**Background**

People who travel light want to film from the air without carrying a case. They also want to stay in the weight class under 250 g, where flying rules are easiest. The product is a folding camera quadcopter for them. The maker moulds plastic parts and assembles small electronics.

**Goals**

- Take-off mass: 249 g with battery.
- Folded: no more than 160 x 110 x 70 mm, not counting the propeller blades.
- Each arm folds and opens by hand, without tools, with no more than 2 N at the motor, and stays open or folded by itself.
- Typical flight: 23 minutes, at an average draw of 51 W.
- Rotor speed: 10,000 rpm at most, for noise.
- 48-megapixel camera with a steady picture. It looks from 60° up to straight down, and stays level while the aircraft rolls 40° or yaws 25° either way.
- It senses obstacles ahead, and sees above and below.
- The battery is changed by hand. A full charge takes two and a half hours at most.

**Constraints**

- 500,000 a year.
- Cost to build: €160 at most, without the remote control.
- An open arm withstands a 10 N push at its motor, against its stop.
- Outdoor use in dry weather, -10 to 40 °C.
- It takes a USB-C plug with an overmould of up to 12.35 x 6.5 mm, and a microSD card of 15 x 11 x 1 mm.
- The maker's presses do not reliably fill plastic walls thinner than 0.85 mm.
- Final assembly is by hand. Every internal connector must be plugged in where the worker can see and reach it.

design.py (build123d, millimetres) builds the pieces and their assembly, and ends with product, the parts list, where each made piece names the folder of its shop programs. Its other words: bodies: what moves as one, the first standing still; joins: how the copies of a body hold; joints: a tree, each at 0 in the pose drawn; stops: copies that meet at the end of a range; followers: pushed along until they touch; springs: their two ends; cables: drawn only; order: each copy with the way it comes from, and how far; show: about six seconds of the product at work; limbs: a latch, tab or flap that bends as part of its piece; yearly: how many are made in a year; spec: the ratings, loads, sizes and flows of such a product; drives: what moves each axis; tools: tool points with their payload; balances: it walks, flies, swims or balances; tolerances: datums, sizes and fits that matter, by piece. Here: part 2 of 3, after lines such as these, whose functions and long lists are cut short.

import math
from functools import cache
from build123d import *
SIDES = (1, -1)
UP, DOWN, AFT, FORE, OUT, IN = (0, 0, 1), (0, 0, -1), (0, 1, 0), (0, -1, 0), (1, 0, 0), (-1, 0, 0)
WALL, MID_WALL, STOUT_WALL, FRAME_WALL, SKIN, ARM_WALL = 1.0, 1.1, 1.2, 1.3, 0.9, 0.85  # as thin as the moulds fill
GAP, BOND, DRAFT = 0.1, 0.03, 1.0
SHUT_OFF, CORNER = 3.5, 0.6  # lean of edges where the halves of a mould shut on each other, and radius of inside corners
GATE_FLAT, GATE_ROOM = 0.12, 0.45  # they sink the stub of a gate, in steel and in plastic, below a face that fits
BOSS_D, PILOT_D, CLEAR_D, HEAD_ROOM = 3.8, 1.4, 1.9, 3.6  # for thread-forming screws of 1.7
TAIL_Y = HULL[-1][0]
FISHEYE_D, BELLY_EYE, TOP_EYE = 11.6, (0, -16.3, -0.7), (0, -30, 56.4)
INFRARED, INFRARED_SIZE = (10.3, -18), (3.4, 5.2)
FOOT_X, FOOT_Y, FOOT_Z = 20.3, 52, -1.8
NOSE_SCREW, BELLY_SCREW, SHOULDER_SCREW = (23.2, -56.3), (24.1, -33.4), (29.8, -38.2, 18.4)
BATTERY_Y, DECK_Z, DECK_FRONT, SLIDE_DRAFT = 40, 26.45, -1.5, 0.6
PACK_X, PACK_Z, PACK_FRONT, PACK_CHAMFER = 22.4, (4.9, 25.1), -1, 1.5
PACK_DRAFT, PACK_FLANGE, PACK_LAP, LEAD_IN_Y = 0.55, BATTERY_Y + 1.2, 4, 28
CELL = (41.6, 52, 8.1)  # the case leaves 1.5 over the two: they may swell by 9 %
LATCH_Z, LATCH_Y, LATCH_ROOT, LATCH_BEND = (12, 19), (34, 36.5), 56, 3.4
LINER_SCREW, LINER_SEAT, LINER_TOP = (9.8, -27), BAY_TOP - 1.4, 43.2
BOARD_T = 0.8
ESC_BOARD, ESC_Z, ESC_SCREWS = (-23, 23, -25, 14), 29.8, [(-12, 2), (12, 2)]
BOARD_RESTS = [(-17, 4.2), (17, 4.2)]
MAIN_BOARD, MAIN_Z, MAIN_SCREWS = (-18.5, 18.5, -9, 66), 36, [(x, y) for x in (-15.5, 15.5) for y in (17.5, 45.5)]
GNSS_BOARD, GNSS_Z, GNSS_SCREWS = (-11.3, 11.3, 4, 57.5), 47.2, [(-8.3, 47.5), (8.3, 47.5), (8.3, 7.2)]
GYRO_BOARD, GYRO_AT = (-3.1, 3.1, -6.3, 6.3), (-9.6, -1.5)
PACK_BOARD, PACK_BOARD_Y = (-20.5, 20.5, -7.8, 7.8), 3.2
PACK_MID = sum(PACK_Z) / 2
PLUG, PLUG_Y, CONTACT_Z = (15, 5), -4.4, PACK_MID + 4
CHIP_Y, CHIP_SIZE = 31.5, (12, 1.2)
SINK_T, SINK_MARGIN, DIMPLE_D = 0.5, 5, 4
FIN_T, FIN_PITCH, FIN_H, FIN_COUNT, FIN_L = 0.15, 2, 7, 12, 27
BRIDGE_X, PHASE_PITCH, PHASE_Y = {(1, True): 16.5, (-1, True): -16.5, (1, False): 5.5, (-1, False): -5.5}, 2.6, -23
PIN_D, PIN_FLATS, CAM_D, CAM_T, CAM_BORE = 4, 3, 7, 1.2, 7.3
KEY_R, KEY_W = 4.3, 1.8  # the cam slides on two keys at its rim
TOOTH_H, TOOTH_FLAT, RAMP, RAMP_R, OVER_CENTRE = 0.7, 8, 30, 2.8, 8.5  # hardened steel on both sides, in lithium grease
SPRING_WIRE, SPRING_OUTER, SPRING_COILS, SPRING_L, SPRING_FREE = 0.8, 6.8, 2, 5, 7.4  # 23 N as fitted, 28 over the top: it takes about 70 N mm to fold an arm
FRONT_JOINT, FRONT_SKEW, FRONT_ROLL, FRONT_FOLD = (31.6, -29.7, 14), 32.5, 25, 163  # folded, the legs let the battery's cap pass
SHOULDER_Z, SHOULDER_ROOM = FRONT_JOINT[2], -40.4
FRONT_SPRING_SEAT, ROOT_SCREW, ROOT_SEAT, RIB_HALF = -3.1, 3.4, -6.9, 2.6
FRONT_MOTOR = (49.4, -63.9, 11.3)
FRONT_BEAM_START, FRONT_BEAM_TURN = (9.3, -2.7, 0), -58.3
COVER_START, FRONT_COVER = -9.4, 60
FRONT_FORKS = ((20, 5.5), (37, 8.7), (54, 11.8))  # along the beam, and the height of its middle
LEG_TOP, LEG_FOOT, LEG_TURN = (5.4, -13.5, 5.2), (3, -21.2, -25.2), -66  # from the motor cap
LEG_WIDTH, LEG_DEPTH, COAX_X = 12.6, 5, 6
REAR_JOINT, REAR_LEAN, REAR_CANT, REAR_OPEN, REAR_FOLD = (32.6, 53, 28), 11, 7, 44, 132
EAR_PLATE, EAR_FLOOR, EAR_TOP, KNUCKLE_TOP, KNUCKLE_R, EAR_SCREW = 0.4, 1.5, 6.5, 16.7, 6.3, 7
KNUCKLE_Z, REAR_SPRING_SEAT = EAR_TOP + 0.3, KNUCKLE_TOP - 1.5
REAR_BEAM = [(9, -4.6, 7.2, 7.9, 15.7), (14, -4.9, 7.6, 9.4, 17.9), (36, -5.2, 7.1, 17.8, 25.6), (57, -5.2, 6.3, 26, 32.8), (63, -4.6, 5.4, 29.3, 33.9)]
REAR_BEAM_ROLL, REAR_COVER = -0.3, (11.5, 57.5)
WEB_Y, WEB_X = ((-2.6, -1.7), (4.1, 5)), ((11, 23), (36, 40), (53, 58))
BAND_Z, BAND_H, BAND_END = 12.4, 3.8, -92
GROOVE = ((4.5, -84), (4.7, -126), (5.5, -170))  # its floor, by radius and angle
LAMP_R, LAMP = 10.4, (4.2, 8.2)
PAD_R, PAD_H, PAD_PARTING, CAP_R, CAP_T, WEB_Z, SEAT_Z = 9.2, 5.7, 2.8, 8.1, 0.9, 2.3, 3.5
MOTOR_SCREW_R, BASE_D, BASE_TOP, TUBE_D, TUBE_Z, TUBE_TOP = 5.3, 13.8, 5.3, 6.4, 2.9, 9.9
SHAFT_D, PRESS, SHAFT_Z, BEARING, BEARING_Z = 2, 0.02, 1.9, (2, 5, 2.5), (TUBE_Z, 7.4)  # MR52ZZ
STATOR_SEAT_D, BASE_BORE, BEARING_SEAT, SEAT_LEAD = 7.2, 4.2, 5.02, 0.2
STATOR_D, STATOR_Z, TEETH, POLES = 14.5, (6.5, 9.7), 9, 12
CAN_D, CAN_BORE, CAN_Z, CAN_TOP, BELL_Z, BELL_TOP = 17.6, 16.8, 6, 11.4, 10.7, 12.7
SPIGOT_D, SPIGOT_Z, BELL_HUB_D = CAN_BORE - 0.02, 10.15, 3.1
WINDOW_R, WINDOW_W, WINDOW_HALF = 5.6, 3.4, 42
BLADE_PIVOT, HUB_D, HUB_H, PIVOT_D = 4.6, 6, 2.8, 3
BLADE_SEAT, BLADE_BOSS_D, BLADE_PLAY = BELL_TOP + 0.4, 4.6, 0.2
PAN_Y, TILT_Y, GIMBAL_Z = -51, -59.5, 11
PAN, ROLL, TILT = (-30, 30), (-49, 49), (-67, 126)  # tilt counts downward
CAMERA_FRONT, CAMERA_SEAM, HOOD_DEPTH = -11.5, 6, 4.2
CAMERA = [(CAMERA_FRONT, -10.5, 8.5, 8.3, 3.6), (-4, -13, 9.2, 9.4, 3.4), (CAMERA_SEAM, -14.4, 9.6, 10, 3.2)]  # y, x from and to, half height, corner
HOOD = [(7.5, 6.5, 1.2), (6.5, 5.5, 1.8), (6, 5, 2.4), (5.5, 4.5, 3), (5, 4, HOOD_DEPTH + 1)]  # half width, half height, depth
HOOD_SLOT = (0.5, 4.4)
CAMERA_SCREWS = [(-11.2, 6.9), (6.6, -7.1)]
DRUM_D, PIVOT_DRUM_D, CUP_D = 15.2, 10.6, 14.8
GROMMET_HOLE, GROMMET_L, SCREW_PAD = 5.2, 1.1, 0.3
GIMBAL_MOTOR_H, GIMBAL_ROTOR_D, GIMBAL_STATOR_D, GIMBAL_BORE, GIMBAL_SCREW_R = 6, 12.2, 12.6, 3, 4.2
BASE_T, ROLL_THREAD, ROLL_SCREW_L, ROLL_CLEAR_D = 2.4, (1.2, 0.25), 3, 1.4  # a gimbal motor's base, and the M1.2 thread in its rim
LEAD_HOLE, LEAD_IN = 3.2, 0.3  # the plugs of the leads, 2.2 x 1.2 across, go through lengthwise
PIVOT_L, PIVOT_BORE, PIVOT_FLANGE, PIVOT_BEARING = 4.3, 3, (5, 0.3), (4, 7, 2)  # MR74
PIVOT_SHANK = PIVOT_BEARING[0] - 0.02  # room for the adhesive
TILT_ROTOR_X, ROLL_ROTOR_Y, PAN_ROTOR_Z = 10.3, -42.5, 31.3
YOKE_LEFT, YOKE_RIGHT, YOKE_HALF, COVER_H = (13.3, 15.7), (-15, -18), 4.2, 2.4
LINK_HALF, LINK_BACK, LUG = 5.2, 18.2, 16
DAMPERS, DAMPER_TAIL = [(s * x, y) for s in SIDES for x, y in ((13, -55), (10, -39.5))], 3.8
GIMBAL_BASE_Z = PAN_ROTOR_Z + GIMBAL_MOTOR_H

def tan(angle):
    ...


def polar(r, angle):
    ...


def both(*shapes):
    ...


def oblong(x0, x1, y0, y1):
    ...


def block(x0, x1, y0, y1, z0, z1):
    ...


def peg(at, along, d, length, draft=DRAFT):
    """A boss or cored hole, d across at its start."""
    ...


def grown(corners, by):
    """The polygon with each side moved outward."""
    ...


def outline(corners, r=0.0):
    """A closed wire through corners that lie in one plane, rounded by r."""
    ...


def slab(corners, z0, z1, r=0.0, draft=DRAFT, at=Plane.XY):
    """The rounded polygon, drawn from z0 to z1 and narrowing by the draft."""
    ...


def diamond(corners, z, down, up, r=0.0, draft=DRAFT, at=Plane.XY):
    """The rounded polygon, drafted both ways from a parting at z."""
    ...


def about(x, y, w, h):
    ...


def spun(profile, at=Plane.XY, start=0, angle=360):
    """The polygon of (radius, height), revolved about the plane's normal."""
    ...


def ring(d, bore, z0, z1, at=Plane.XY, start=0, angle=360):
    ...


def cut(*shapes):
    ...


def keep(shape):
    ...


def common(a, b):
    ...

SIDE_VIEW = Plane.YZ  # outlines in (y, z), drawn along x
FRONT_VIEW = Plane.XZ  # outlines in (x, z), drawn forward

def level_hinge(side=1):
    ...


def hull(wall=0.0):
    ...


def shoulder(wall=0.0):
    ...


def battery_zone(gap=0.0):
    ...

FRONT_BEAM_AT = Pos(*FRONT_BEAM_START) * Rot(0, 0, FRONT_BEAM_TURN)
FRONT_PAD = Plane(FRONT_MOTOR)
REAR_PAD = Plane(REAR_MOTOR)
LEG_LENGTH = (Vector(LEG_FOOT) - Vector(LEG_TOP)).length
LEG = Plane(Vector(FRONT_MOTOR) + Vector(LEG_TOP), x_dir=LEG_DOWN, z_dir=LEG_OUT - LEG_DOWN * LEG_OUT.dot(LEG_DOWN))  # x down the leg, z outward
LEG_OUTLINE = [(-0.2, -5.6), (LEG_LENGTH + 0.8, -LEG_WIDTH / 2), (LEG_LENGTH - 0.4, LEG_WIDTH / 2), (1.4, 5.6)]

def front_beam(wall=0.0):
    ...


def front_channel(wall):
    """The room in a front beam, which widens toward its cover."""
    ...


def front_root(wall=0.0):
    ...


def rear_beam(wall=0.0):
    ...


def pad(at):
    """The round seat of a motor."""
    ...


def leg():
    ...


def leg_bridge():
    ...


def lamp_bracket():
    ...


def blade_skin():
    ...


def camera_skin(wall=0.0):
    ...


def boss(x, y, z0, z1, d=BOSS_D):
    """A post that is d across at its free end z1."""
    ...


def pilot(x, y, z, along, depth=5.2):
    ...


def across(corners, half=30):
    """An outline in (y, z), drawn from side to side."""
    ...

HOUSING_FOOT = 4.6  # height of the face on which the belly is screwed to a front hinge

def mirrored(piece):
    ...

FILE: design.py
# ---------------------------------------------------------------- Battery

def pack(wall=0.0):
    """The case's outside with its chamfered nose, or with a wall the room in it."""
    corners, nose = oblong(wall - PACK_X, PACK_X - wall, PACK_Z[0] + wall, PACK_Z[1] - wall), PACK_FRONT + PACK_CHAMFER + 0.42 * wall
    rows = ((PACK_FLANGE + wall, 0), (nose, 0), (PACK_FRONT + wall, nose - PACK_FRONT - wall))
    return Solid.make_loft([outline([(x, y, z) for x, z in grown(corners, -less - (PACK_FLANGE - y) * tan(PACK_DRAFT))], 2.2 - wall - less / 2) for y, less in rows], True)


def latch_slots():
    # Their ends are round, where the latch bends
    return [slab(oblong(BATTERY_Y - 1, LATCH_ROOT, z - 0.55, z + 0.55), 28, 23.3, 0.5, 0.6, SIDE_VIEW) for z in (LATCH_Z[0] - 0.5, LATCH_Z[1] + 0.5)]


@cache
def make_battery_case():
    with BuildPart() as case:
        add(pack())
        # The flange stops on the cap's ribs, and two tongues are glued under its roof and on its floor
        lips = [slab(oblong(-half, half, z0, z1), 0.3 - PACK_FLANGE, -PACK_FLANGE - PACK_LAP, draft=0.65, at=FRONT_VIEW) for half, z0, z1 in ((19, PACK_Z[1] - SKIN + 0.02, PACK_Z[1] - 0.01), (16, 0, 2.35))]
        add([block(-30, 30, PACK_FLANGE - SKIN, PACK_FLANGE, -1, 30), lips[1]])
        front, back = case.faces().filter_by(Plane.XZ).sort_by(Axis.Y)[1:3]
        fillet([*front.inner_wires()[0].edges(), back.inner_wires()[0].edges().sort_by(Axis.Z)[-1]], CORNER)
        keep(common(hull(MID_WALL + 2 * BOND), block(-30, 30, PACK_FRONT - 1, TAIL_Y, 0, PACK_Z[1] + 0.01)))
        cut(pack(SKIN), *both(block(PACK_X + 0.3, 30, BATTERY_Y - 1, BATTERY_Y + 2, LATCH_Z[0] - 0.5, LATCH_Z[1] + 0.5)))
        cut(*both(slab([(24.7, PACK_Z[1] + 0.1), (26.7, PACK_Z[1] - 1.9), (26.7, PACK_Z[1] + 0.1)], 1 - BATTERY_Y, -2 - BATTERY_Y, draft=0, at=FRONT_VIEW)))
        add(lips[0])
        cut(slab(about(0, PACK_MID + 4, 14.4, 5.4), -PACK_FRONT + 0.5, -PACK_FRONT - 1.5, 0.5, at=FRONT_VIEW))  # contact window
        add(both(slab(about(19.3, PACK_MID, 1.1, 12), -PACK_FRONT - 0.5, -PACK_BOARD_Y, at=FRONT_VIEW)))
    return case.part


def latch():
    # A tongue inside the frame's flank, with a barb and its lead-in
    y0, y1 = LATCH_Y
    plan = [(23.8, y0 - 1.5), (24.8, y0 - 1.5), (26, y1 - 0.6), (26, y1), (24.9, y1), (24.9, BATTERY_Y + 0.03), (30, BATTERY_Y + 0.03), (30, LATCH_ROOT + 9), (22.9, LATCH_ROOT + 9)]
    tongue = common(slab(plan, *LATCH_Z, draft=0), slab(oblong(20, 32, LATCH_Z[0] + 0.45, LATCH_Z[1] - 0.45), -LATCH_ROOT - 10, 2 - y0, 0, SLIDE_DRAFT, FRONT_VIEW))
    return tongue.cut(block(22, 40, BATTERY_Y - 0.5, 70, 0, 30).cut(hull(WALL / 2)))


def latch_ribs():
    # They stiffen the wall at the latch's root, so that it takes about 4 N to press
    plan = slab([(22.3, PACK_FLANGE), (30, PACK_FLANGE), (30, TAIL_Y), (21, TAIL_Y)], 0, 30, draft=0)
    ribs = [slab(about(25, z, 20, STOUT_WALL), 1 - PACK_FLANGE, -TAIL_Y - 1, draft=-0.52, at=FRONT_VIEW) for z in (LATCH_Z[0] - 2.1, LATCH_Z[1] + 2.1)]
    return [common(common(rib, plan), hull(WALL / 2)) for rib in ribs]


def cap_roof_z(y):
    return PACK_Z[1] + BOND - (y - PACK_FLANGE) * tan(SLIDE_DRAFT)


def foot(x):
    side = [(FOOT_Y - 7.5, 0.9), (FOOT_Y - 1.5, FOOT_Z), (FOOT_Y + 1.5, FOOT_Z), (FOOT_Y + 3.8, 4), (FOOT_Y - 7.5, 4)]
    return common(slab(side, 10, 30, 0.8, 0, SIDE_VIEW), slab(about(x, FOOT_Y, 1.1, 30), FOOT_Z - 1, 5, draft=-DRAFT))


def cap_room():
    with BuildPart() as room:
        add(common(hull(MID_WALL), across([(BATTERY_Y - 5, -10), (90, -10), (90, cap_roof_z(90)), (BATTERY_Y - 5, cap_roof_z(BATTERY_Y - 5))])))
        fillet(room.faces().filter_by(GeomType.PLANE).sort_by(Axis.Z)[-1].edges().sort_by(Axis.Y)[1:], CORNER)
    return room.part


@cache
def make_battery_cap():
    with BuildPart() as cap:
        add(common(hull(), battery_zone(0.15)))
        add(both(*[foot(FOOT_X + s * 1.2) for s in SIDES]))
        cut(cap_room())
        cut(common(hull(MID_WALL), across([(y, cap_roof_z(y) + h) for y, h in ((BATTERY_Y + 6, STOUT_WALL), (90, STOUT_WALL), (90, 5), (BATTERY_Y + 5.9, 5))])))
        cut(*both(*latch_slots()))
        add(both(latch(), *latch_ribs()))
    return cap.part


# ---------------------------------------------------------------- Hinges

def pin_section(play=0.0):
    return Face(Wire.make_circle(PIN_D / 2 + play)).intersect(Face.make_rect(2 * PIN_D, PIN_FLATS + 2 * play)).faces()[0]


def shank(z0, z1, play=0.0):
    return Solid.extrude(Pos(0, 0, z0) * pin_section(play), (0, 0, z1 - z0))


RAMP_LEAD = math.radians(RAMP_R) * tan(RAMP)  # rise a degree
CAM_LIFT = OVER_CENTRE * RAMP_LEAD
CAM_STACK = CAM_LIFT + CAM_T + SPRING_L


def teeth(z, flat, d, bore, turn=0.0):
    """Two opposite teeth that hang from a face at z. Their flanks are helical, so they bear over their whole width."""
    def section(depth):
        half = flat / 2 + (TOOTH_H - depth) / RAMP_LEAD
        return outline([(*polar(r, a), z - depth) for r, a in ((1, -half), (7, -half), (7, half), (1, half))])

    tooth = common(Solid.make_loft([section(-0.1), section(TOOTH_H)], True), ring(d, bore, z - 1, z + 1, start=180))
    return [Rot(0, 0, turn + a) * tooth for a in (0, 180)]


def notches(z, fold):
    """At both ends of the fold the teeth stand on a flank, and press the arm on its stop."""
    return teeth(z, TOOTH_FLAT + 180 - fold - 2 * OVER_CENTRE, CAM_BORE + 1, PIN_D + 0.16, 90)


def keyways(mouth, face, turn, more=0.0):
    return Rot(0, 0, turn) * slab(about(0, 0, 2 * KEY_R + 0.25 + more, KEY_W + 0.14 + more), mouth, face + TOOTH_H + CAM_T + 0.15 + more / 2, draft=0.5)


@cache
def make_hinge_cam():
    with BuildPart() as cam:
        with BuildSketch():
            Circle(CAM_D / 2)
            RectangleRounded(2 * KEY_R, KEY_W, 0.3)
        extrude(amount=CAM_T)
        add(teeth(0, TOOTH_FLAT, CAM_D - 0.1, PIN_D + 0.3))
        with Locations((0, 0, CAM_T)):
            Hole(PIN_D / 2 + 0.04)
    return cam.part


@cache
def make_hinge_spring():
    with BuildPart() as spring:
        with BuildSketch():
            Circle(SPRING_OUTER / 2)
            Circle(SPRING_OUTER / 2 - SPRING_WIRE, mode=Mode.SUBTRACT)
        extrude(amount=SPRING_L)
    return spring.part


ALONG_X = Location(Plane.YZ)  # turns a piece's z to x
FRONT_CAM_FACE, REAR_CAM_FACE, PIN_HEAD = FRONT_SPRING_SEAT - CAM_STACK, REAR_SPRING_SEAT - CAM_STACK, 1.3


@cache
def make_front_pin():
    # The head is the counter-cam, and runs in the housing as its second journal
    foot = FRONT_CAM_FACE - PIN_HEAD
    with BuildPart() as pin:
        add(shank(0, 6.6))
        chamfer(pin.faces().sort_by(Axis.Z)[-1].edges(), 0.3)
        add(spun([(0, foot), (CAM_BORE / 2, foot), (CAM_BORE / 2, FRONT_CAM_FACE), (PIN_D / 2, FRONT_CAM_FACE), (PIN_D / 2, GAP), (0, GAP)]))
        cut(*notches(FRONT_CAM_FACE, FRONT_FOLD), peg((0, 0, foot), UP, 2.5, 9))
        cut(block(CAM_BORE / 2 - GATE_FLAT, CAM_BORE, -3, 3, foot - 1, foot + 2))
        with Locations(Plane.XZ.offset(PIN_FLATS / 2) * Pos(0, ROOT_SCREW)):
            Hole(0.8)
    return pin.part


REAR_FLANGE = EAR_FLOOR + 2.2
STOP_LUG, STOP_R, STOP_TOP = 30, (5.25, 6.4), KNUCKLE_Z + 3  # degrees that the rear pin's lug takes; it stands outside the journal


@cache
def make_rear_pin():
    # The collar is the counter-cam and the lower journal
    top, foot, lug = KNUCKLE_TOP + GAP, REAR_FLANGE - 0.2, dict(start=90 - STOP_LUG / 2, angle=STOP_LUG)
    with BuildPart() as pin:
        with BuildSketch(Plane.XY.offset(EAR_FLOOR)):
            SlotCenterToCenter(2 * EAR_SCREW, 3.8, rotation=90)
        extrude(amount=REAR_FLANGE - EAR_FLOOR)
        add(spun([(0, EAR_FLOOR), (CAM_BORE / 2 + 0.03, EAR_FLOOR), (CAM_BORE / 2, REAR_CAM_FACE), (PIN_D / 2, REAR_CAM_FACE), (PIN_D / 2, top - 0.2), (PIN_D / 2 - 0.2, top), (0, top)]))
        add(spun([(3, foot), (STOP_R[1], foot), (STOP_R[1], STOP_TOP), (STOP_R[0], STOP_TOP), (STOP_R[0], KNUCKLE_Z - 0.3), (3, KNUCKLE_Z - 0.3)], **lug))
        cut(*notches(REAR_CAM_FACE, REAR_FOLD), peg((0, EAR_SCREW, REAR_FLANGE), UP, 2.3, 7, -0.5))
        cut(spun([(0, EAR_FLOOR), (3.1, EAR_FLOOR), (3, REAR_CAM_FACE - 1.4), (1.3, REAR_CAM_FACE - 1.4), (1.25, REAR_CAM_FACE + 2), (0, REAR_CAM_FACE + 2)]))
        with Locations((0, 0, top)):
            Hole(1, 3.6)
        with Locations(*[(0, s * EAR_SCREW, REAR_FLANGE) for s in SIDES]):
            Hole(1, REAR_FLANGE - EAR_FLOOR)
    return pin.part


def stop_lug(sign):
    """A sector that ends on a flank of the arm's rib."""
    sector = ring(14.4, 7.2, -0.4, 2, Plane.YZ, 270 - 52, 104)
    return common(sector, block(-1, 3, *sorted((sign * RIB_HALF, sign * 10)), -10, 0))


HOUSING_END = FRONT_CAM_FACE - PIN_HEAD - 0.15


@cache
def make_left_hinge_housing():
    # x runs along the hinge, z is upright
    here, rolled = level_hinge().inverse(), Rot(FRONT_ROLL, 0, 0)
    x, y, z = SHOULDER_SCREW
    with BuildPart() as housing:
        add(spun([(0, HOUSING_END), (4.6, HOUSING_END), (4.7, -1.8), (8.3, -1.55), (8.6, -1.25), (8.6, -0.2), (0, -0.2)], Plane.YZ))
        add([rolled * stop_lug(-1), rolled * Rot(FRONT_FOLD, 0, 0) * stop_lug(1)])
        add(here * common(slab(oblong(x - 2, x + 2, y + 0.05, y + 4), SHOULDER_Z, z + 1.8, 0.6), shoulder(STOUT_WALL + GAP)))
        add(here * boss(*BELLY_SCREW, SHOULDER_Z - 3, HOUSING_FOOT))
        add([peg((HOUSING_END, *polar(3.6, FRONT_ROLL + FRONT_FOLD / 2 + a)), OUT, 3.6, 4.6, 0) for a in (0, 180)])
        cut(spun([(0, HOUSING_END - 1), (CAM_BORE / 2 + 0.08, HOUSING_END - 1), (CAM_BORE / 2, FRONT_SPRING_SEAT), (PIN_D / 2 + 0.05, FRONT_SPRING_SEAT), (PIN_D / 2 + 0.05, 1), (0, 1)], Plane.YZ))
        cut(ALONG_X * keyways(HOUSING_END - 1, FRONT_CAM_FACE, FRONT_ROLL + FRONT_FOLD / 2))
        cut(rolled * ring(15.4, 9.9, -2.2, 0, Plane.YZ, 164, 48))  # way of the wires
        cut(here * pilot(*BELLY_SCREW, HOUSING_FOOT, UP, 4.7), here * pilot(x, y, z, AFT, 4.2))
        cut(block(-2, 0, 8.6 - GATE_ROOM, 9, -4, 4))
    return housing.part


def make_right_hinge_housing():
    return mirrored(make_left_hinge_housing())


# ---------------------------------------------------------------- Arms

def motor_screws(turn):
    return [polar(MOTOR_SCREW_R, turn + a) for a in (60, 180, 300)]


def motor_seat(at, turn):
    """What is cored out of a pad. turn: the way to the arm, where the wires come in."""
    below = spun([(0, -1), (CAP_R + 0.04, -1), (CAP_R + 0.02, CAP_T), (7.4, CAP_T), (7.35, WEB_Z), (TUBE_D / 2 + 0.05, WEB_Z), (TUBE_D / 2 + 0.05, SEAT_Z),
                  (8.1, SEAT_Z), (8.2, PAD_H + 1), (0, PAD_H + 1)], at, turn + 90)
    holes = [peg(at.from_local_coords((*c, WEB_Z - 0.1)), UP, 1.8, SEAT_Z - WEB_Z + 0.2, 0) for c in motor_screws(turn)]
    turned = at.rotated((0, 0, turn))
    return [below, *holes, slab(oblong(5.2, 13.4, -1.9, 1.9), PAD_H + 1, CAP_T + 0.9, 0.8, at=turned)]


FRONT_WIRE_TURN = FRONT_BEAM_TURN + 180


def front_cover_zone(gap=0.0, reach=0.0):
    """The front of the beam, from the root's rim to the motor's pad; reach takes in its back."""
    across_beam = FRONT_BEAM_AT * slab(oblong(-9, FRONT_COVER - gap, -40, reach), -10, 25, draft=0)
    return common(across_beam, slab([(-30, COVER_START - gap + 0.5), (-30, -90), (60, -90), (60, COVER_START - gap - 0.7)], -10, 25, draft=0))


def leg_cover_zone():
    return slab(oblong(-3, 40, -9, 9), LEG_DEPTH / 2 - WALL, 5, draft=0, at=LEG)


def root_passages():
    """The wires' way: along the root, then forward into the beam."""
    return slab([(-7.9, -0.9), (-3.8, -0.9), (-3.8, 5), (-6.6, 5), (-7.9, 3.6)], 0, 15.6, 0.6, 0.6, SIDE_VIEW), slab(oblong(10, 13.6, 0.9, 4.3), 10.5, 4.2, 0.6, 0.6, FRONT_VIEW)


def leg_pocket(less=0.0):
    """The antenna's room. Its core draws forward, so two of its sides slope."""
    rim, deep = grown(LEG_OUTLINE, -1.2 - less), LEG_DEPTH - 2 * WALL
    floor = [(x + (0.1 if x < LEG_LENGTH / 2 else -1.1), y + (1.65 if y < 0 else -0.15)) for x, y in rim]
    return Solid.make_loft([outline([LEG.from_local_coords((*c, z)) for c in corners], 0.8) for corners, z in ((rim, deep / 2), (floor, -deep / 2))], True)


def leg_passage(more=0.0):
    return peg((FRONT_MOTOR[0] + COAX_X, FRONT_MOTOR[1] - 14.5, FRONT_MOTOR[2] + 1.8), AFT, 1.5 + more, 12 + more, 0.6)


@cache
def make_left_front_arm():
    with BuildPart() as arm:
        add([front_root(), front_beam()])
        add([pad(FRONT_PAD), leg_bridge(), leg()])
        cut(front_cover_zone(), leg_cover_zone())
        cut(common(front_channel(ARM_WALL), front_cover_zone(0, 9)))
        # The root: a ring-shaped room for the wires round the pin's boss, and the rib that meets the stops
        rib = slab(oblong(-RIB_HALF + 0.03, RIB_HALF - 0.03, -10, 0), -1, 12, draft=-0.6, at=SIDE_VIEW)
        cut(front_root(WALL).cut(peg((0, 0, 0), OUT, 6.2, 12, -0.6), rib), *root_passages())
        cut(ALONG_X * shank(0, 7, 0.03), peg((6.9, 0, 0), OUT, 2.8, 5))
        cut(peg((ROOT_SCREW, 0, ROOT_SEAT), DOWN, 3.3, 4, -DRAFT), peg((ROOT_SCREW, 0, -1), DOWN, 1.8, 6.5, 0))
        cut(peg((ROOT_SCREW, 0, 10), DOWN, 1.8, 4))
        cut(*motor_seat(FRONT_PAD, FRONT_WIRE_TURN))
        cut(peg(FRONT_PAD.from_local_coords((*polar(4.4, LEG_TURN - 10), -0.1)), UP, 12.4, 0.8, 20))  # a crescent, from which the cap is prised out
        cut(leg_pocket(), leg_passage())
    return arm.part


@cache
def make_left_front_cover():
    with BuildPart() as cover:
        add(common(front_beam(), front_cover_zone(BOND)))
        cut(front_beam(ARM_WALL))
        # Forks that enter the arm's channel above and below the wires, and locate the cover
        for s, z in FRONT_FORKS:
            fork = FRONT_BEAM_AT * slab(about(s, z, 1.1, 20), 9, -1.6, draft=0.6, at=FRONT_VIEW).cut(slab(about(s, z, 4, 4.4), 2.6, -3, draft=-2, at=FRONT_VIEW))
            add([common(common(fork, front_beam(WALL / 2)), front_cover_zone(BOND)), common(fork, common(front_beam(WALL / 2), front_channel(ARM_WALL + 0.05)))])
    return cover.part


@cache
def make_left_leg_cover():
    with BuildPart() as cover:
        add(common(leg(), leg_cover_zone()))
        add(slab(about(LEG_LENGTH / 2 + 2, 0, 20, 1), LEG_DEPTH / 2 - WALL + 0.1, 0.7, 0.3, at=LEG))
        add([common(slab(about(x, 0, 1, 14), LEG_DEPTH / 2, 0.6, at=LEG), Pos(LEG.z_dir * BOND) * leg_pocket(0.05)) for x in (5, LEG_LENGTH - 4)])  # they locate it in the pocket
    return cover.part


def rear_parting(lift=0.0):
    """The plane through the widest line of a rear arm."""
    a, b = (Vector(x, (y0 + y1) / 2, (z0 + z1) / 2 + lift) for x, y0, y1, z0, z1 in (REAR_BEAM[1], REAR_BEAM[3]))
    return Plane(a, x_dir=b - a, z_dir=(b - a).cross(Vector(0, 1, REAR_BEAM_ROLL)))


def rear_cover_zone(gap=0.0):
    x0, x1 = REAR_COVER
    return common(slab(about(25, 0, 90, 40), 0, -20, draft=0, at=rear_parting()), slab(oblong(x0 + gap, x1 - gap, -12, 14), 32, 0, draft=-0.6))


def heel():
    return diamond([(0, -KNUCKLE_R + 0.05), (REAR_COVER[0] + 1.5, -4.9), (REAR_COVER[0] + 1.5, 7.5), (0, KNUCKLE_R - 0.05)], BAND_Z, 4.9, 3.9, 0, 3)


def band_plan(inner):
    """The outline of the band at a rear arm's root, less inner."""
    arc = [polar(KNUCKLE_R - inner, a) for a in (BAND_END, (BAND_END - 84) / 2, -84)]
    return arc, (REAR_COVER[0] - 1.2, -5.15 + inner)


def band_solid(arc, end, outside, gap):
    wire = Wire([Edge.make_three_point_arc(*arc), *Wire.make_polygon([arc[-1], end, *outside, arc[0]], close=False).edges()])
    return Solid.extrude(Pos(0, 0, BAND_Z - BAND_H / 2 + gap) * Face(wire), (0, 0, BAND_H - 2 * gap))


def wire_groove():
    """Beyond the band it lies open, so that the wires wind on and off the knuckle as the arm folds."""
    end = band_plan(KNUCKLE_R - GROOVE[0][0])[1]
    return band_solid([polar(*c) for c in reversed(GROOVE)], end, [(end[0], -9), (-9, -9), (-9, -0.7)], 0)


def rear_webs():
    # They reach down into the cover, lap its joints and locate it; at the root they carry the beam's moment into the heel
    return [slab(oblong(x0, x1, y0 - 0.1, y1 + 0.1), 6 + 0.4 * x1 + 8, 0.4 * x0 + 2, draft=0.5) for x0, x1 in WEB_X for y0, y1 in WEB_Y]


def heel_passages():
    """The wires' way: from the beam into the heel, then forward to the band."""
    x0 = REAR_COVER[0]
    return slab(oblong(7.2, x0 + 2, -1.6, 4), 5, BAND_Z + 2.2, 1), slab(oblong(5.6, x0 - 1.4, BAND_Z - BAND_H / 2 + 0.2, BAND_Z + BAND_H / 2 - 0.2), 5, 0, 0.5, at=FRONT_VIEW)


@cache
def make_left_rear_arm():
    x0, x1 = REAR_COVER
    with BuildPart() as arm:
        add(spun([(0, KNUCKLE_Z), (KNUCKLE_R - 0.1, KNUCKLE_Z), (KNUCKLE_R, BAND_Z), (KNUCKLE_R - 0.1, KNUCKLE_TOP - 0.5), (KNUCKLE_R - 0.6, KNUCKLE_TOP), (0, KNUCKLE_TOP)], start=180))
        add([heel(), rear_beam()])
        add([pad(REAR_PAD), lamp_bracket()])
        cut(common(rear_beam(ARM_WALL + 0.05), slab(oblong(x0 - 0.33, x1 + 0.33, -12, 14), 0, 40, draft=0.6)))
        add([common(web, rear_beam(WALL / 2)) for web in rear_webs()])
        cut(rear_cover_zone())
        add([common(web, rear_beam(ARM_WALL + BOND)) for web in rear_webs()])
        cut(spun([(0, KNUCKLE_Z - 1), (CAM_BORE / 2 + 0.06, KNUCKLE_Z - 1), (CAM_BORE / 2 - 0.02, REAR_SPRING_SEAT), (PIN_D / 2 + 0.04, REAR_SPRING_SEAT), (PIN_D / 2 + 0.04, 18), (0, 18)]))
        cut(keyways(KNUCKLE_Z - 1, REAR_CAM_FACE, REAR_FOLD / 2 - REAR_OPEN))
        cut(spun(oblong(STOP_R[0] - GAP, 9, KNUCKLE_Z - 1, STOP_TOP + 0.2), start=90 - REAR_OPEN - STOP_LUG / 2, angle=REAR_FOLD + STOP_LUG))
        cut(wire_groove(), *heel_passages())
        cut(*motor_seat(REAR_PAD, 180))
        cut(slab(about(LAMP_R, 0, LAMP[0] + 2 * BOND, LAMP[1] + 2 * BOND), -0.5, CAP_T, 1, 0, REAR_PAD), slab(oblong(6.5, LAMP_R + 1.2, -2.8, 2.8), 0, WEB_Z + 0.1, 0.6, at=REAR_PAD))
    return arm.part


@cache
def make_left_rear_cover():
    with BuildPart() as cover:
        add(common(rear_beam(), rear_cover_zone(BOND)))
        cut(rear_beam(ARM_WALL))
    return cover.part


@cache
def make_left_root_band():
    with BuildPart() as band:
        (arc, (x, y)), (inner, (_, inner_y)) = band_plan(0), band_plan(0.95)
        add(band_solid(arc, (x - GAP, y), [(x - GAP, inner_y), inner[-1], inner[0]], 0.02))
    return band.part


def make_right_front_arm():
    return mirrored(make_left_front_arm())


def make_right_front_cover():
    return mirrored(make_left_front_cover())


def make_right_leg_cover():
    return mirrored(make_left_leg_cover())


def make_right_rear_arm():
    return mirrored(make_left_rear_arm())


def make_right_rear_cover():
    return mirrored(make_left_rear_cover())


def make_right_root_band():
    return mirrored(make_left_root_band())


@cache
def make_motor_cap():
    with BuildPart() as cap:
        Cylinder(CAP_R, CAP_T, align=(Align.CENTER, Align.CENTER, Align.MIN))
        chamfer(cap.edges(), 0.15)
    return cap.part


@cache
def make_lamp_lens():
    with BuildPart() as lens:
        with BuildSketch(Plane.XY.offset(CAP_T)):
            RectangleRounded(*LAMP, 1)
        extrude(amount=-2.9, taper=3)
        chamfer(lens.faces().sort_by(Axis.Z)[0].edges(), 0.5)
        cut(slab(about(0, 0, LAMP[0] - 2.2, LAMP[1] - 2.2), CAP_T, -0.8, 0.4, 3))
    return lens.part

# ---------------------------------------------------------------- Rotors

@cache
def make_motor_base():
    # The two seats take MR52ZZ bearings in retaining compound
    seat, low, high = BEARING_SEAT / 2, BEARING_Z[0] + BEARING[2], BEARING_Z[1]
    with BuildPart() as base:
        with BuildSketch(Plane.XZ):
            Polygon((seat, TUBE_Z + SEAT_LEAD), (seat + SEAT_LEAD, TUBE_Z), (TUBE_D / 2, TUBE_Z), (TUBE_D / 2, SEAT_Z), (BASE_D / 2, SEAT_Z), (BASE_D / 2, BASE_TOP), (STATOR_SEAT_D / 2, BASE_TOP),
                    (STATOR_SEAT_D / 2, STATOR_Z[0]), (TUBE_D / 2, STATOR_Z[0]), (TUBE_D / 2, TUBE_TOP - 0.2), (TUBE_D / 2 - 0.2, TUBE_TOP), (seat + SEAT_LEAD, TUBE_TOP), (seat, TUBE_TOP - SEAT_LEAD),
                    (seat, high), (BASE_BORE / 2, high), (BASE_BORE / 2, low), (seat, low), align=None)
        revolve()
        with Locations(*[(*c, BASE_TOP) for c in motor_screws(0)]):
            Hole(0.8, BASE_TOP - SEAT_Z)
    return base.part


# The can's spigot and the shaft's bore are cut in one chucking. Each rotor is then balanced to G6.3, with putty inside the spigot
BELL_PROFILE = [(0, TUBE_TOP), (BELL_HUB_D / 2, TUBE_TOP), (BELL_HUB_D / 2, BELL_Z), (7.4, BELL_Z), (7.45, SPIGOT_Z), (SPIGOT_D / 2 - 0.2, SPIGOT_Z), (SPIGOT_D / 2, SPIGOT_Z + 0.2), (SPIGOT_D / 2, CAN_TOP),
                (CAN_D / 2, CAN_TOP), (CAN_D / 2, CAN_TOP + 0.5), (7.8, BELL_TOP), (0, BELL_TOP)]


@cache
def make_motor_bell():
    with BuildPart() as bell:
        with BuildSketch(Plane.XZ):
            Polygon(*BELL_PROFILE, align=None)
        revolve()
        with BuildSketch(Plane.XY.offset(BELL_Z)):
            for middle in (90, 270):
                SlotArc(Edge.make_circle(WINDOW_R, start_angle=middle - WINDOW_HALF, end_angle=middle + WINDOW_HALF), WINDOW_W)
        extrude(amount=3, mode=Mode.SUBTRACT)
        with BuildSketch(Plane.XY.offset(BELL_TOP)):
            with PolarLocations(BLADE_PIVOT, 2):
                Circle(BLADE_BOSS_D / 2)
        extrude(amount=BLADE_SEAT - BELL_TOP, taper=10)
        with Locations((0, 0, BELL_TOP)):
            Hole(SHAFT_D / 2)
        with Locations((0, 0, BLADE_SEAT)):
            with PolarLocations(BLADE_PIVOT, 2):
                CounterSinkHole(1, 1.2, counter_sink_angle=90)
    return bell.part


CLIP_GROOVE = (BEARING_Z[0] - 0.45, BEARING_Z[0], 1.5)  # DIN 6799 1.5, clear of the base so that it slides on sideways


@cache
def make_motor_shaft():
    r, (z0, z1, d) = SHAFT_D / 2, CLIP_GROOVE
    with BuildPart() as shaft:
        with BuildSketch(Plane.XZ):
            Polygon((0, SHAFT_Z - 0.3), (r - 0.15, SHAFT_Z - 0.3), (r, SHAFT_Z - 0.15), (r, z0), (d / 2, z0), (d / 2, z1), (r, z1), (r, TUBE_TOP), (r + PRESS / 2, TUBE_TOP),
                    (r + PRESS / 2, BELL_TOP - 0.3), (r - 0.2, BELL_TOP), (0, BELL_TOP), align=None)
        revolve()
    return shaft.part


@cache
def make_ccw_blade():
    with BuildPart() as blade:
        add(blade_skin())
        add(ring(HUB_D, 0, 0, HUB_H, start=180))
        with Locations((0, 0, HUB_H)):
            Hole((PIVOT_D + BLADE_PLAY) / 2)
    return blade.part


def make_cw_blade():
    return mirrored(make_ccw_blade())


BLADE_SCREW = dict(head=5.4, high=0.9, shoulder=HUB_H + 0.15, thread=2.4, socket=1.5, deep=1.4)


@cache
def make_blade_screw():
    s = BLADE_SCREW
    top = s["shoulder"] + s["high"]
    with BuildPart() as screw:
        with BuildSketch(Plane.XZ):
            Polygon((0, -s["thread"]), (0.8, -s["thread"]), (1, 0.2 - s["thread"]), (1, 0), (PIVOT_D / 2, 0), (PIVOT_D / 2, s["shoulder"]), (s["head"] / 2, s["shoulder"]),
                    (s["head"] / 2, top - 0.25), (s["head"] / 2 - 0.25, top), (0, top), align=None)
        revolve()
        with BuildSketch(Plane.XY.offset(top)):
            RegularPolygon(s["socket"] / 2, 6, major_radius=False)
        extrude(amount=-s["deep"], mode=Mode.SUBTRACT)
    return screw.part


# ---------------------------------------------------------------- Gimbal

ABOUT_Y = Plane((0, 0, 0), x_dir=UP, z_dir=AFT)  # angles run from +z toward +x


def stop_notch(d, bore, z0, z1, at, middle, span):
    return ring(d + 1, bore - 0.5, z0, z1, at, middle + span[0] - LUG / 2, span[1] - span[0] + LUG)


def lug(d, bore, z0, z1, at, middle):
    return ring(d - 0.1, bore + 0.1, z0, z1, at, middle - LUG / 2, LUG)


@cache
def make_camera_case():
    edge = YOKE_LEFT[0] - 0.3
    with BuildPart() as case:
        add(camera_skin())
        chamfer(case.faces().sort_by(Axis.Y)[0].edges(), 0.4)
        add([spun([(0, 7.5), (DRUM_D / 2, 7.5), (DRUM_D / 2 - 0.05, edge), (0, edge)], Plane.YZ), ring(PIVOT_DRUM_D - 0.2, 0, YOKE_RIGHT[0] + 0.3, -11.5, Plane.YZ)])
        cut(camera_skin(WALL + 0.05), block(0, CAMERA[-1][2] + 0.1, CAMERA_SEAM, 9, -9, 9))
        add([common(peg((x + math.copysign(0.5, x), CAMERA_SEAM, z + math.copysign(0.5, z)), FORE, 4.2, 14, -0.6), camera_skin(WALL / 2)) for x, z in CAMERA_SCREWS])
        cut(*[slab(about(0, 0, 2 * w, 2 * h), -CAMERA_FRONT + 0.1, -CAMERA_FRONT - depth, 0.45 * h, 2, FRONT_VIEW) for w, h, depth in HOOD])
        cut(*both(slab(about(HOOD[0][0] - 0.32, 0, *HOOD_SLOT), -CAMERA_FRONT - 1, -CAMERA_FRONT - 1.7, 0, 2, FRONT_VIEW)))
        cut(ring(GIMBAL_ROTOR_D + 2 * BOND, 0, TILT_ROTOR_X, edge + 1, Plane.YZ), stop_notch(DRUM_D, GIMBAL_ROTOR_D, edge - 0.9, edge + 1, Plane.YZ, 0, (-TILT[1], -TILT[0])))
        cut(peg((YOKE_RIGHT[0] + 0.2, 0, 0), OUT, PIVOT_BEARING[0] + 0.4, 0.4, 30))  # lead-in of the pivot's seat
        cut(peg((-16, 0, 0), OUT, PIVOT_BEARING[0] + BOND, 4, 0), *[peg((x, CAMERA_SEAM, z), FORE, 1.15, 4, 0) for x, z in CAMERA_SCREWS])
    return case.part


@cache
def make_camera_back():
    # A finned plate that cools the image sensor
    _, x0, x1, h, r = CAMERA[-1]
    with BuildPart() as back:
        with BuildSketch(FRONT_VIEW):
            with Locations(((x0 + x1) / 2, 0)):
                RectangleRounded(x1 - x0, 2 * h, r)
        extrude(amount=-1.2, taper=8)
        add([slab(about(x, 0, 1.2, 13.4 if -9 < x < 4 else 9), -1.1, -3, 0.4, 3, FRONT_VIEW) for x in (-10.5, -7.8, -5.1, -2.4, 0.3, 3, 5.7)])
        add(slab(about(0, 0, 9, 9), -0.1, 0.8, 1, 3, FRONT_VIEW))
        cut(*[peg((x, -1, z), AFT, 1.6, 3, 0) for x, z in CAMERA_SCREWS])
    return back.part


YOKE_FRONT, YOKE_BACK = ROLL_ROTOR_Y - TILT_Y - 1.8, ROLL_ROTOR_Y - TILT_Y
YOKE_INSIDE = [(YOKE_RIGHT[0], -9), (YOKE_LEFT[0], -9), (YOKE_LEFT[0], 10.4), (7.5, YOKE_FRONT), (-9.5, YOKE_FRONT), (YOKE_RIGHT[0], 12.9)]
YOKE_HOLES = ((YOKE_LEFT, 8.9), (YOKE_RIGHT, 10.8))  # where the cables cross the arms


def seat(d, floor, mouth, at):
    """A machined bore with a lead-in at its mouth."""
    out = math.copysign(1, mouth - floor)
    return spun([(0, floor), (d / 2 + BOND / 2, floor), (d / 2 + BOND / 2, mouth - out * LEAD_IN), (d / 2 + BOND / 2 + LEAD_IN, mouth), (d / 2 + BOND / 2 + LEAD_IN, mouth + out * 0.2), (0, mouth + out * 0.2)], at)


CUP_DEPTH, PIVOT_X = 2.9, YOKE_RIGHT[1] + 1
YOKE_SEATS = [(GIMBAL_STATOR_D, YOKE_LEFT[0] - 1.2, YOKE_LEFT[1], Plane.YZ), (PIVOT_BEARING[1], PIVOT_X, YOKE_RIGHT[0], Plane.YZ),  # both ends of the tilt axis are bored in one set-up
              (GIMBAL_ROTOR_D, YOKE_BACK, YOKE_BACK + CUP_DEPTH, ABOUT_Y)]


@cache
def make_gimbal_yoke():
    outside = [(YOKE_RIGHT[1] - 0.1, 0), (YOKE_LEFT[1] + 0.1, 0), (YOKE_LEFT[1] + 0.1, 11.6), (7.9, YOKE_BACK + 0.5), (-8.5, YOKE_BACK + 0.5), (YOKE_RIGHT[1] - 0.1, 14)]
    cup_end = YOKE_BACK + CUP_DEPTH
    with BuildPart() as yoke:
        add(diamond(outside, 0, YOKE_HALF, YOKE_HALF, 0, 1.5))
        add([ring(DRUM_D, 0, YOKE_LEFT[0], YOKE_LEFT[1] + 0.1, Plane.YZ), ring(PIVOT_DRUM_D, 0, YOKE_RIGHT[1] - 0.1, YOKE_RIGHT[0], Plane.YZ)])
        add(spun([(0, YOKE_FRONT), (CUP_D / 2 - 1, YOKE_FRONT), (CUP_D / 2, YOKE_BACK - 0.6), (CUP_D / 2, cup_end), (0, cup_end)], ABOUT_Y, 90))
        cut(diamond(grown(YOKE_INSIDE, 0.01), 0, 9, 9, 0, -DRAFT))
        keep(block(YOKE_RIGHT[1], YOKE_LEFT[1], -10, 25, -10, 10))
        add(lug(DRUM_D, GIMBAL_STATOR_D, YOKE_LEFT[0] - 1, YOKE_LEFT[0] + 0.3, Plane.YZ, 0))
        cut(*[seat(*sizes) for sizes in YOKE_SEATS], ring(PIVOT_BEARING[1] - 1, 0, YOKE_RIGHT[1] - 1, YOKE_RIGHT[0], Plane.YZ), ring(GROMMET_HOLE, 0, YOKE_FRONT - 1, cup_end, ABOUT_Y))
        cut(stop_notch(CUP_D, GIMBAL_ROTOR_D, cup_end - 0.9, cup_end + 1, ABOUT_Y, 0, ROLL))
        cut(*[peg((x[0] * 0.8, y, 0), (x[0], 0, 0), LEAD_HOLE, 7, 0) for x, y in YOKE_HOLES])
    return yoke.part


COVER_TAILS = (11.5, 13.9)


def side_cover(d, tail):
    """A dished disc with a tail along the yoke's arm, open at z = 0."""
    with BuildPart() as cover:
        add(spun([(0, 0), (d / 2, 0), (d / 2 - 0.05, 1), (d / 2 - 1.3, COVER_H), (0, COVER_H)], start=270))
        add(slab(oblong(-YOKE_HALF + 0.1, YOKE_HALF - 0.1, 0, tail), 0, COVER_H - 0.1, 0.6, 6))
        cut(spun([(0, -1), (d / 2 - 1.15, -1), (d / 2 - 1.2, 0.6), (d / 2 - 1.8, COVER_H - STOUT_WALL), (0, COVER_H - STOUT_WALL)], start=270))
        cut(slab(oblong(-YOKE_HALF + 1.3, YOKE_HALF - 1.3, 0, tail - 1.1), -0.1, COVER_H - STOUT_WALL - 0.1, 0.3, 6))
    return cover.part


@cache
def make_tilt_motor_cover():
    # The motor is glued to two pads, whose pegs enter its holes and clock its encoder; the cover then sets its depth in the yoke
    base = TILT_ROTOR_X + GIMBAL_MOTOR_H - YOKE_LEFT[1]
    with BuildPart() as cover:
        add(side_cover(DRUM_D, COVER_TAILS[0]))
        add(both(peg((GIMBAL_SCREW_R, 0, base), UP, 2.6, COVER_H - base - 0.6, 0), peg((GIMBAL_SCREW_R, 0, base), DOWN, 1.2, 1.2, 3)))
    return cover.part


@cache
def make_tilt_pivot_cover():
    return side_cover(PIVOT_DRUM_D, COVER_TAILS[1])


@cache
def make_tilt_pivot():
    # Hollow, for the camera's cable
    r, (flange, thick) = PIVOT_SHANK / 2, PIVOT_FLANGE
    with BuildPart() as pivot:
        with BuildSketch(Plane.XZ):
            Polygon((PIVOT_BORE / 2, thick), (flange / 2, thick), (flange / 2, 0), (r, 0), (r, 0.2 - PIVOT_L), (r - 0.2, -PIVOT_L), (PIVOT_BORE / 2, -PIVOT_L), align=None)
        revolve()
    return pivot.part


ROLL_SEAT = ROLL_ROTOR_Y + GIMBAL_MOTOR_H - PAN_Y
LINK_TOP = PAN_ROTOR_Z - GIMBAL_Z
LINK_FOOT, LINK_HOLE_Z = -8.8, LINK_TOP - 4.2
LINK_SEATS = [(GIMBAL_STATOR_D, ROLL_SEAT, ROLL_SEAT - 2.8, ABOUT_Y), (GIMBAL_ROTOR_D, LINK_TOP, LINK_TOP + 2.8, Plane.XY)]


@cache
def make_pan_link():
    side = [(ROLL_SEAT - 3, LINK_FOOT), (LINK_BACK, LINK_FOOT), (LINK_BACK, LINK_TOP + 1.6), (4, LINK_TOP + 1.6), (4, LINK_TOP - 1.2), (ROLL_SEAT, LINK_TOP - 1.2), (ROLL_SEAT, -6.5), (ROLL_SEAT - 3, -6.5)]
    cup_start, cup_top = (mouth for _, _, mouth, _ in LINK_SEATS)
    with BuildPart() as link:
        add(diamond(side, 0, LINK_HALF, LINK_HALF, 0, 1.5, SIDE_VIEW))
        add([spun([(0, cup_start), (CUP_D / 2, cup_start), (CUP_D / 2, ROLL_SEAT + 1.1), (0, ROLL_SEAT + 1.4)], ABOUT_Y), spun([(0, LINK_TOP - 1.55), (CUP_D / 2, LINK_TOP - 1.3), (CUP_D / 2, cup_top), (0, cup_top)], start=90)])
        cut(block(-8, 8, 0, cup_start, LINK_FOOT - 1, -5))
        cut(*[seat(*sizes) for sizes in LINK_SEATS], ring(GROMMET_HOLE, 0, LINK_TOP - 2, LINK_TOP + 1))
        add(lug(CUP_D, GIMBAL_STATOR_D, cup_start - 1, cup_start + LEAD_IN + 0.1, ABOUT_Y, 0))
        cut(stop_notch(CUP_D, GIMBAL_ROTOR_D, cup_top - 0.9, cup_top + 1, Plane.XY, 270, PAN))
        cut(slab(oblong(-3.9, 3.9, -6, LINK_TOP - 0.2), -LINK_BACK - 0.5, -ROLL_SEAT - 1.2, 1, 3, FRONT_VIEW), slab(oblong(-3.9, 3.9, 8.4, ROLL_SEAT), LINK_TOP + 2, LINK_TOP, 1, 3))
        cut(*[peg((0, ROLL_SEAT - 1, z), AFT, GROMMET_HOLE, 4, 0) for z in (0, LINK_HOLE_Z)])
        screw_y = ROLL_SEAT - BASE_T / 2
        cut(slab(about(0, screw_y - 1.5, 3.5, 6.5), LINK_FOOT + 1.4, LINK_FOOT - 1, 1.6, -3), peg((0, screw_y, -5), DOWN, ROLL_CLEAR_D, 4, 0))
    return link.part


@cache
def make_link_cover():
    # It closes the cable channel in the back of the link
    with BuildPart() as cover:
        add(slab(oblong(-LINK_HALF + 0.2, LINK_HALF - 0.2, LINK_FOOT + 0.3, LINK_TOP + 1.3), -LINK_BACK, -LINK_BACK - WALL, 1, 10, FRONT_VIEW))
    return cover.part


@cache
def make_gimbal_base():
    ears = [(x, y - PAN_Y) for x, y in DAMPERS]
    with BuildPart() as base:
        with BuildSketch():
            Circle(CUP_D / 2 + 0.4)
            for x, y in ears:
                SlotCenterPoint((x / 2, y / 2), (x, y), 5.6)
        extrude(amount=WALL)
        add(lug(CUP_D + 0.2, GIMBAL_STATOR_D, PAN_ROTOR_Z + 2.1 - GIMBAL_BASE_Z, 0.2, Plane.XY, 270))
        with Locations(*[(*c, WALL) for c in ears]):
            CounterSinkHole(1.25, 1.25 + LEAD_IN, counter_sink_angle=90)
        with BuildSketch(Plane.XY.offset(WALL)):
            with PolarLocations(GIMBAL_SCREW_R, 2):
                Circle(HEAD_ROOM / 2)
        extrude(amount=SCREW_PAD)
        with Locations((0, 0, WALL + SCREW_PAD)):
            Hole(2)
            with PolarLocations(GIMBAL_SCREW_R, 2):
                Hole(0.9)
    return base.part


@cache
def make_damper():
    # In 30 Shore A the four waists hang the gimbal at about 45 Hz, half the rotors' speed in hover. Each barb is pulled through its hole by a tail
    low, high, top = WALL, LINER_TOP - WALL - GIMBAL_BASE_Z, LINER_TOP - GIMBAL_BASE_Z
    with BuildPart() as damper:
        with BuildSketch(Plane.XZ):
            with BuildLine():
                Polyline((0.95, low + 0.7), (2.2, low + 0.45), (2.2, low), (1.2, low), (1.2, 0), (1.7, 0), (0.7, -1.2), (0.6, -DAMPER_TAIL), (0, -DAMPER_TAIL), (0, top + DAMPER_TAIL),
                         (0.6, top + DAMPER_TAIL), (0.7, top + 1.2), (1.7, top), (1.2, top), (1.2, high), (2.2, high), (2.2, high - 0.45), (0.95, high - 0.7))
                ThreePointArc((0.95, high - 0.7), (0.75, (low + high) / 2), (0.95, low + 0.7))
            make_face()
        revolve()
    return damper.part


@cache
def make_cable_grommet():
    # It lines the cast holes at the mouths of the hollow shafts, where the leads twist
    with BuildPart() as grommet:
        with BuildSketch():
            Circle(GROMMET_HOLE / 2 - BOND)
            Circle(GROMMET_HOLE / 2 - 0.9, mode=Mode.SUBTRACT)
        extrude(amount=GROMMET_L)
        fillet(grommet.edges().filter_by(GeomType.CIRCLE).sort_by(SortBy.RADIUS)[:2], 0.25)
    return grommet.part


# ---------------------------------------------------------------- Boards and heat sink

def bare_board(sizes, holes=()):
    x0, x1, y0, y1 = sizes
    with BuildPart() as board:
        with BuildSketch():
            with Locations(((x0 + x1) / 2, (y0 + y1) / 2)):
                RectangleRounded(x1 - x0, y1 - y0, 1.5)
            for hole in holes:
                with Locations(hole):
                    Circle(CLEAR_D / 2, mode=Mode.SUBTRACT)
        extrude(amount=BOARD_T)
    return board.part


def make_motor_board():
    return bare_board(ESC_BOARD, ESC_SCREWS + BOARD_RESTS)


def make_main_board():
    return bare_board(MAIN_BOARD, MAIN_SCREWS)


def make_satellite_board():
    return bare_board(GNSS_BOARD, GNSS_SCREWS)


def make_gyro_board():
    return bare_board(GYRO_BOARD)


def make_battery_board():
    return bare_board(PACK_BOARD)


MAIN_TOP = MAIN_Z + BOARD_T
PAD_T, PAD_GAP = 1, 0.75  # the thermal pad is squeezed by a quarter
DIMPLE_H = CHIP_SIZE[1] + PAD_GAP
SINK_Z = MAIN_TOP + DIMPLE_H
SINK = (MAIN_SCREWS[0][0] - SINK_MARGIN, MAIN_SCREWS[-1][0] + SINK_MARGIN, MAIN_SCREWS[0][1] - SINK_MARGIN, MAIN_SCREWS[-1][1] + SINK_MARGIN)


@cache
def make_heat_sink():
    # A stamped plate that stands on the board by four dimples
    cone = lambda x, y, z: peg((x, y, z), UP, DIMPLE_D, DIMPLE_H, -45)
    with BuildPart() as sink:
        add(slab(oblong(*SINK), 0, SINK_T, SINK_MARGIN, 0))
        add([cone(x, y, -DIMPLE_H) for x, y in MAIN_SCREWS])
        cut(*[cone(x, y, SINK_T - DIMPLE_H) for x, y in MAIN_SCREWS])
        with Locations(*[(x, y, 0) for x, y in MAIN_SCREWS]):
            Hole(CLEAR_D / 2)
    return sink.part


@cache
def make_cooling_fins():
    # Folded strip, glued on with thermal adhesive; the air from the gimbal's bay runs along it to the tail
    with BuildPart() as fins:
        with BuildSketch(FRONT_VIEW):
            with Locations(*[(k * FIN_PITCH, FIN_H / 2) for k in range(FIN_COUNT)]):
                Rectangle(FIN_T, FIN_H)
            with Locations(*[((k + 0.5) * FIN_PITCH, FIN_H - FIN_T / 2 if k % 2 else FIN_T / 2) for k in range(FIN_COUNT - 1)]):
                Rectangle(FIN_PITCH, FIN_T)
        extrude(amount=-FIN_L)
    return fins.part


# ---------------------------------------------------------------- Bought parts

def turned(*profile):
    with BuildPart() as part:
        with BuildSketch(Plane.XZ):
            Polygon(*profile, align=None)
        revolve()
    return part.part


def brick(length, width, height, r=0.3):
    with BuildPart() as part:
        with BuildSketch():
            RectangleRounded(length, width, r)
        extrude(amount=height)
    return part.part


def screw(d, length, head, high, crown, tip=0.2, sunk=False):
    top = [(d / 2, -high), (head / 2, 0), (0, 0)] if sunk else [(d / 2, 0), (head / 2, 0), (head / 2, high - crown), (head / 2 - crown, high), (0, high)]
    with BuildPart() as part:
        add(turned((0, -length), (max(d / 2 - tip, 0.15), -length), (d / 2, tip - length), *top))
        with BuildSketch(Plane.XY.offset(top[-1][1])):
            RegularPolygon(0.42 * d, 6)
        extrude(amount=-0.6 * high, mode=Mode.SUBTRACT)
    return part.part


def tapping(length, d=1.7):
    return screw(d, length, 1.9 * d, 0.83 * d, 0.3 * d, 0.8 * d)


def pan_head(length):
    return screw(1.6, length, 3.2, 1.3, 0.6)  # ISO 7045


def inner_ring(bore, outside, width):
    return turned(*oblong(bore / 2, bore / 2 + 0.55, 0, width))


def outer_ring(bore, outside, width):
    shield, r = bore / 2 + 0.58, outside / 2
    return turned((shield, 0.15), (r - 0.4, 0.15), (r - 0.4, 0), (r, 0), (r, width), (r - 0.4, width), (r - 0.4, width - 0.15), (shield, width - 0.15))


def make_clip():
    with BuildPart() as clip:
        with BuildSketch():
            Circle(2)
            Circle(CLIP_GROOVE[2] / 2, mode=Mode.SUBTRACT)
            Polygon((0, -0.64), (0.5, -0.64), (2, -0.9), (2, 0.9), (0.5, 0.64), (0, 0.64), align=None, mode=Mode.SUBTRACT)
        extrude(amount=0.4)
    return clip.part


def make_stator():
    z0, z1 = STATOR_Z
    with BuildPart() as stator:
        add(ring(8, TUBE_D + 2 * BOND, z0, z1))
        for k in range(TEETH):
            turn = Rot(0, 0, 360 * k / TEETH)
            add([turn * ring(STATOR_D, STATOR_D - 1.2, z0, z1, start=-16, angle=32), turn * block(3.6, 6.9, -0.6, 0.6, z0, z1),
                 turn * slab(oblong(-1.35, 1.35, z0 - 0.75, z1 + 0.65), 4.1, 6.4, 0.9, -6, SIDE_VIEW)])
    return stator.part


def make_magnet_rotor():
    with BuildPart() as rotor:
        add(ring(CAN_D, CAN_BORE, CAN_Z, CAN_TOP))
        add([ring(CAN_BORE + 0.1, STATOR_D + 0.5, STATOR_Z[0] - 0.3, STATOR_Z[1] + 0.4, start=360 * k / POLES + 2, angle=26) for k in range(POLES)])
    return rotor.part


def make_gimbal_rotor():
    """A cup lined with magnets, on a hollow shaft; its closed end is at z = 0."""
    r, bore, rim = GIMBAL_ROTOR_D / 2, GIMBAL_BORE / 2, GIMBAL_MOTOR_H - BASE_T - 0.2
    return turned((bore + 0.3, 0), (r, 0), (r, rim), (r - 1.3, rim), (r - 1.3, 0.8), (bore + 0.5, 0.8), (bore + 0.5, GIMBAL_MOTOR_H - 0.7), (bore, GIMBAL_MOTOR_H - 0.7), (bore, 0.6))


def make_gimbal_stator():
    """Winding, two ball bearings and the Hall board, on a base with three tapped holes."""
    top = GIMBAL_MOTOR_H
    with BuildPart() as stator:
        add(turned((GIMBAL_BORE / 2 + 0.55, 1), (4.6, 1), (4.6, top - BASE_T), (GIMBAL_STATOR_D / 2, top - BASE_T), (GIMBAL_STATOR_D / 2, top), (GIMBAL_BORE / 2 + 0.55, top)))
        cut(*[peg((s * GIMBAL_SCREW_R, 0, top), DOWN, 1.6, 2.2, 0) for s in SIDES], peg((0, -7, top - BASE_T / 2), AFT, ROLL_THREAD[0], 3.4, 0))
    return stator.part


def make_camera_module():
    """Lens, focus drive and image sensor; y is the optical axis."""
    front = CAMERA_FRONT + HOOD_DEPTH + 0.5
    with BuildPart() as module:
        add(spun([(0, front + 0.1), (2, front + 0.3), (3.2, front + 0.8), (3.6, front + 0.8), (3.9, front), (4.8, front), (4.8, -1), (0, -1)], ABOUT_Y))
        add(slab(about(0, 0, 12.4, 12.4), 1.5, 0.8 - CAMERA_SEAM, 3, 0, FRONT_VIEW))
    return module.part


FISHEYE_FLANGE = 3.7


def make_fisheye():
    """It looks along +z from its bezel at z = 0."""
    r = FISHEYE_D / 2 - 0.1
    with BuildPart() as eye:
        add(turned((0, 0.1), (3.7, 0.1), (3.9, 0.4), (4.7, 0.4), (5.1, -0.3), (r, -0.1), (r, -FISHEYE_FLANGE), (6.6, -FISHEYE_FLANGE), (6.6, -4.5), (0, -4.5)))
        add(common(Pos(0, 0, -3.7) * Solid.make_sphere(5), block(-4, 4, -4, 4, 0, 2)))
        add(block(-4.3, 4.3, -4.3, 4.3, -8.5, -4.5))
    return eye.part


def make_infrared_sensor():
    with BuildPart() as sensor:
        add([slab(about(0, 0, 6.4, 8), 2.2, 3.2, 0.5, 0), slab(about(0, 0, *(v - 0.3 for v in INFRARED_SIZE)), 0.6, 2.2, 1.25, 0)])
        cut(*[peg((0, s * 1.15, 0.5), UP, 1.7, 0.4, 0) for s in SIDES])
    return sensor.part


def make_wire_bead():
    """Silicone adhesive round the three wires of a motor, where they leave their pads."""
    with BuildPart() as bead:
        add(brick(3 * PHASE_PITCH + 0.8, 3, 1.8, 1.2))
        with GridLocations(PHASE_PITCH, 0, 3, 1):
            Hole(0.45)
    return bead.part


def make_cell():
    width, length, thick = CELL
    with BuildPart() as cell:
        with BuildSketch(FRONT_VIEW):
            with Locations((0, thick / 2)):
                RectangleRounded(width, thick, 2)
        extrude(amount=-length)
    return cell.part


def make_battery_socket():
    """Six contacts at 2 mm pitch; y runs from its face to the board."""
    with BuildPart() as socket:
        add(block(-7, 7, PACK_FRONT, PACK_BOARD_Y, -2.5, 2.5))
        cut(*[block(x - 0.3, x + 0.3, PACK_FRONT, PACK_BOARD_Y - 0.8, -1.5, 1.5) for x in range(-5, 6, 2)])
    return socket.part


def make_battery_plug():
    with BuildPart() as plug:
        add(block(-PLUG[0] / 2, PLUG[0] / 2, PLUG_Y - PLUG[1] / 2, PLUG_Y + PLUG[1] / 2, -2.8, ESC_Z - CONTACT_Z))
        add([block(x - 0.3, x + 0.3, PLUG_Y, PACK_BOARD_Y - 1.2, -1.2, 1.2) for x in range(-5, 6, 2)])
    return plug.part


# ---------------------------------------------------------------- Where everything sits

CORNERS = [(1, True), (-1, True), (1, False), (-1, False)]
CORNER_NAMES = ["front left", "front right", "rear left", "rear right"]
CCW = [c for c in CORNERS if (c[0] < 0) == c[1]]
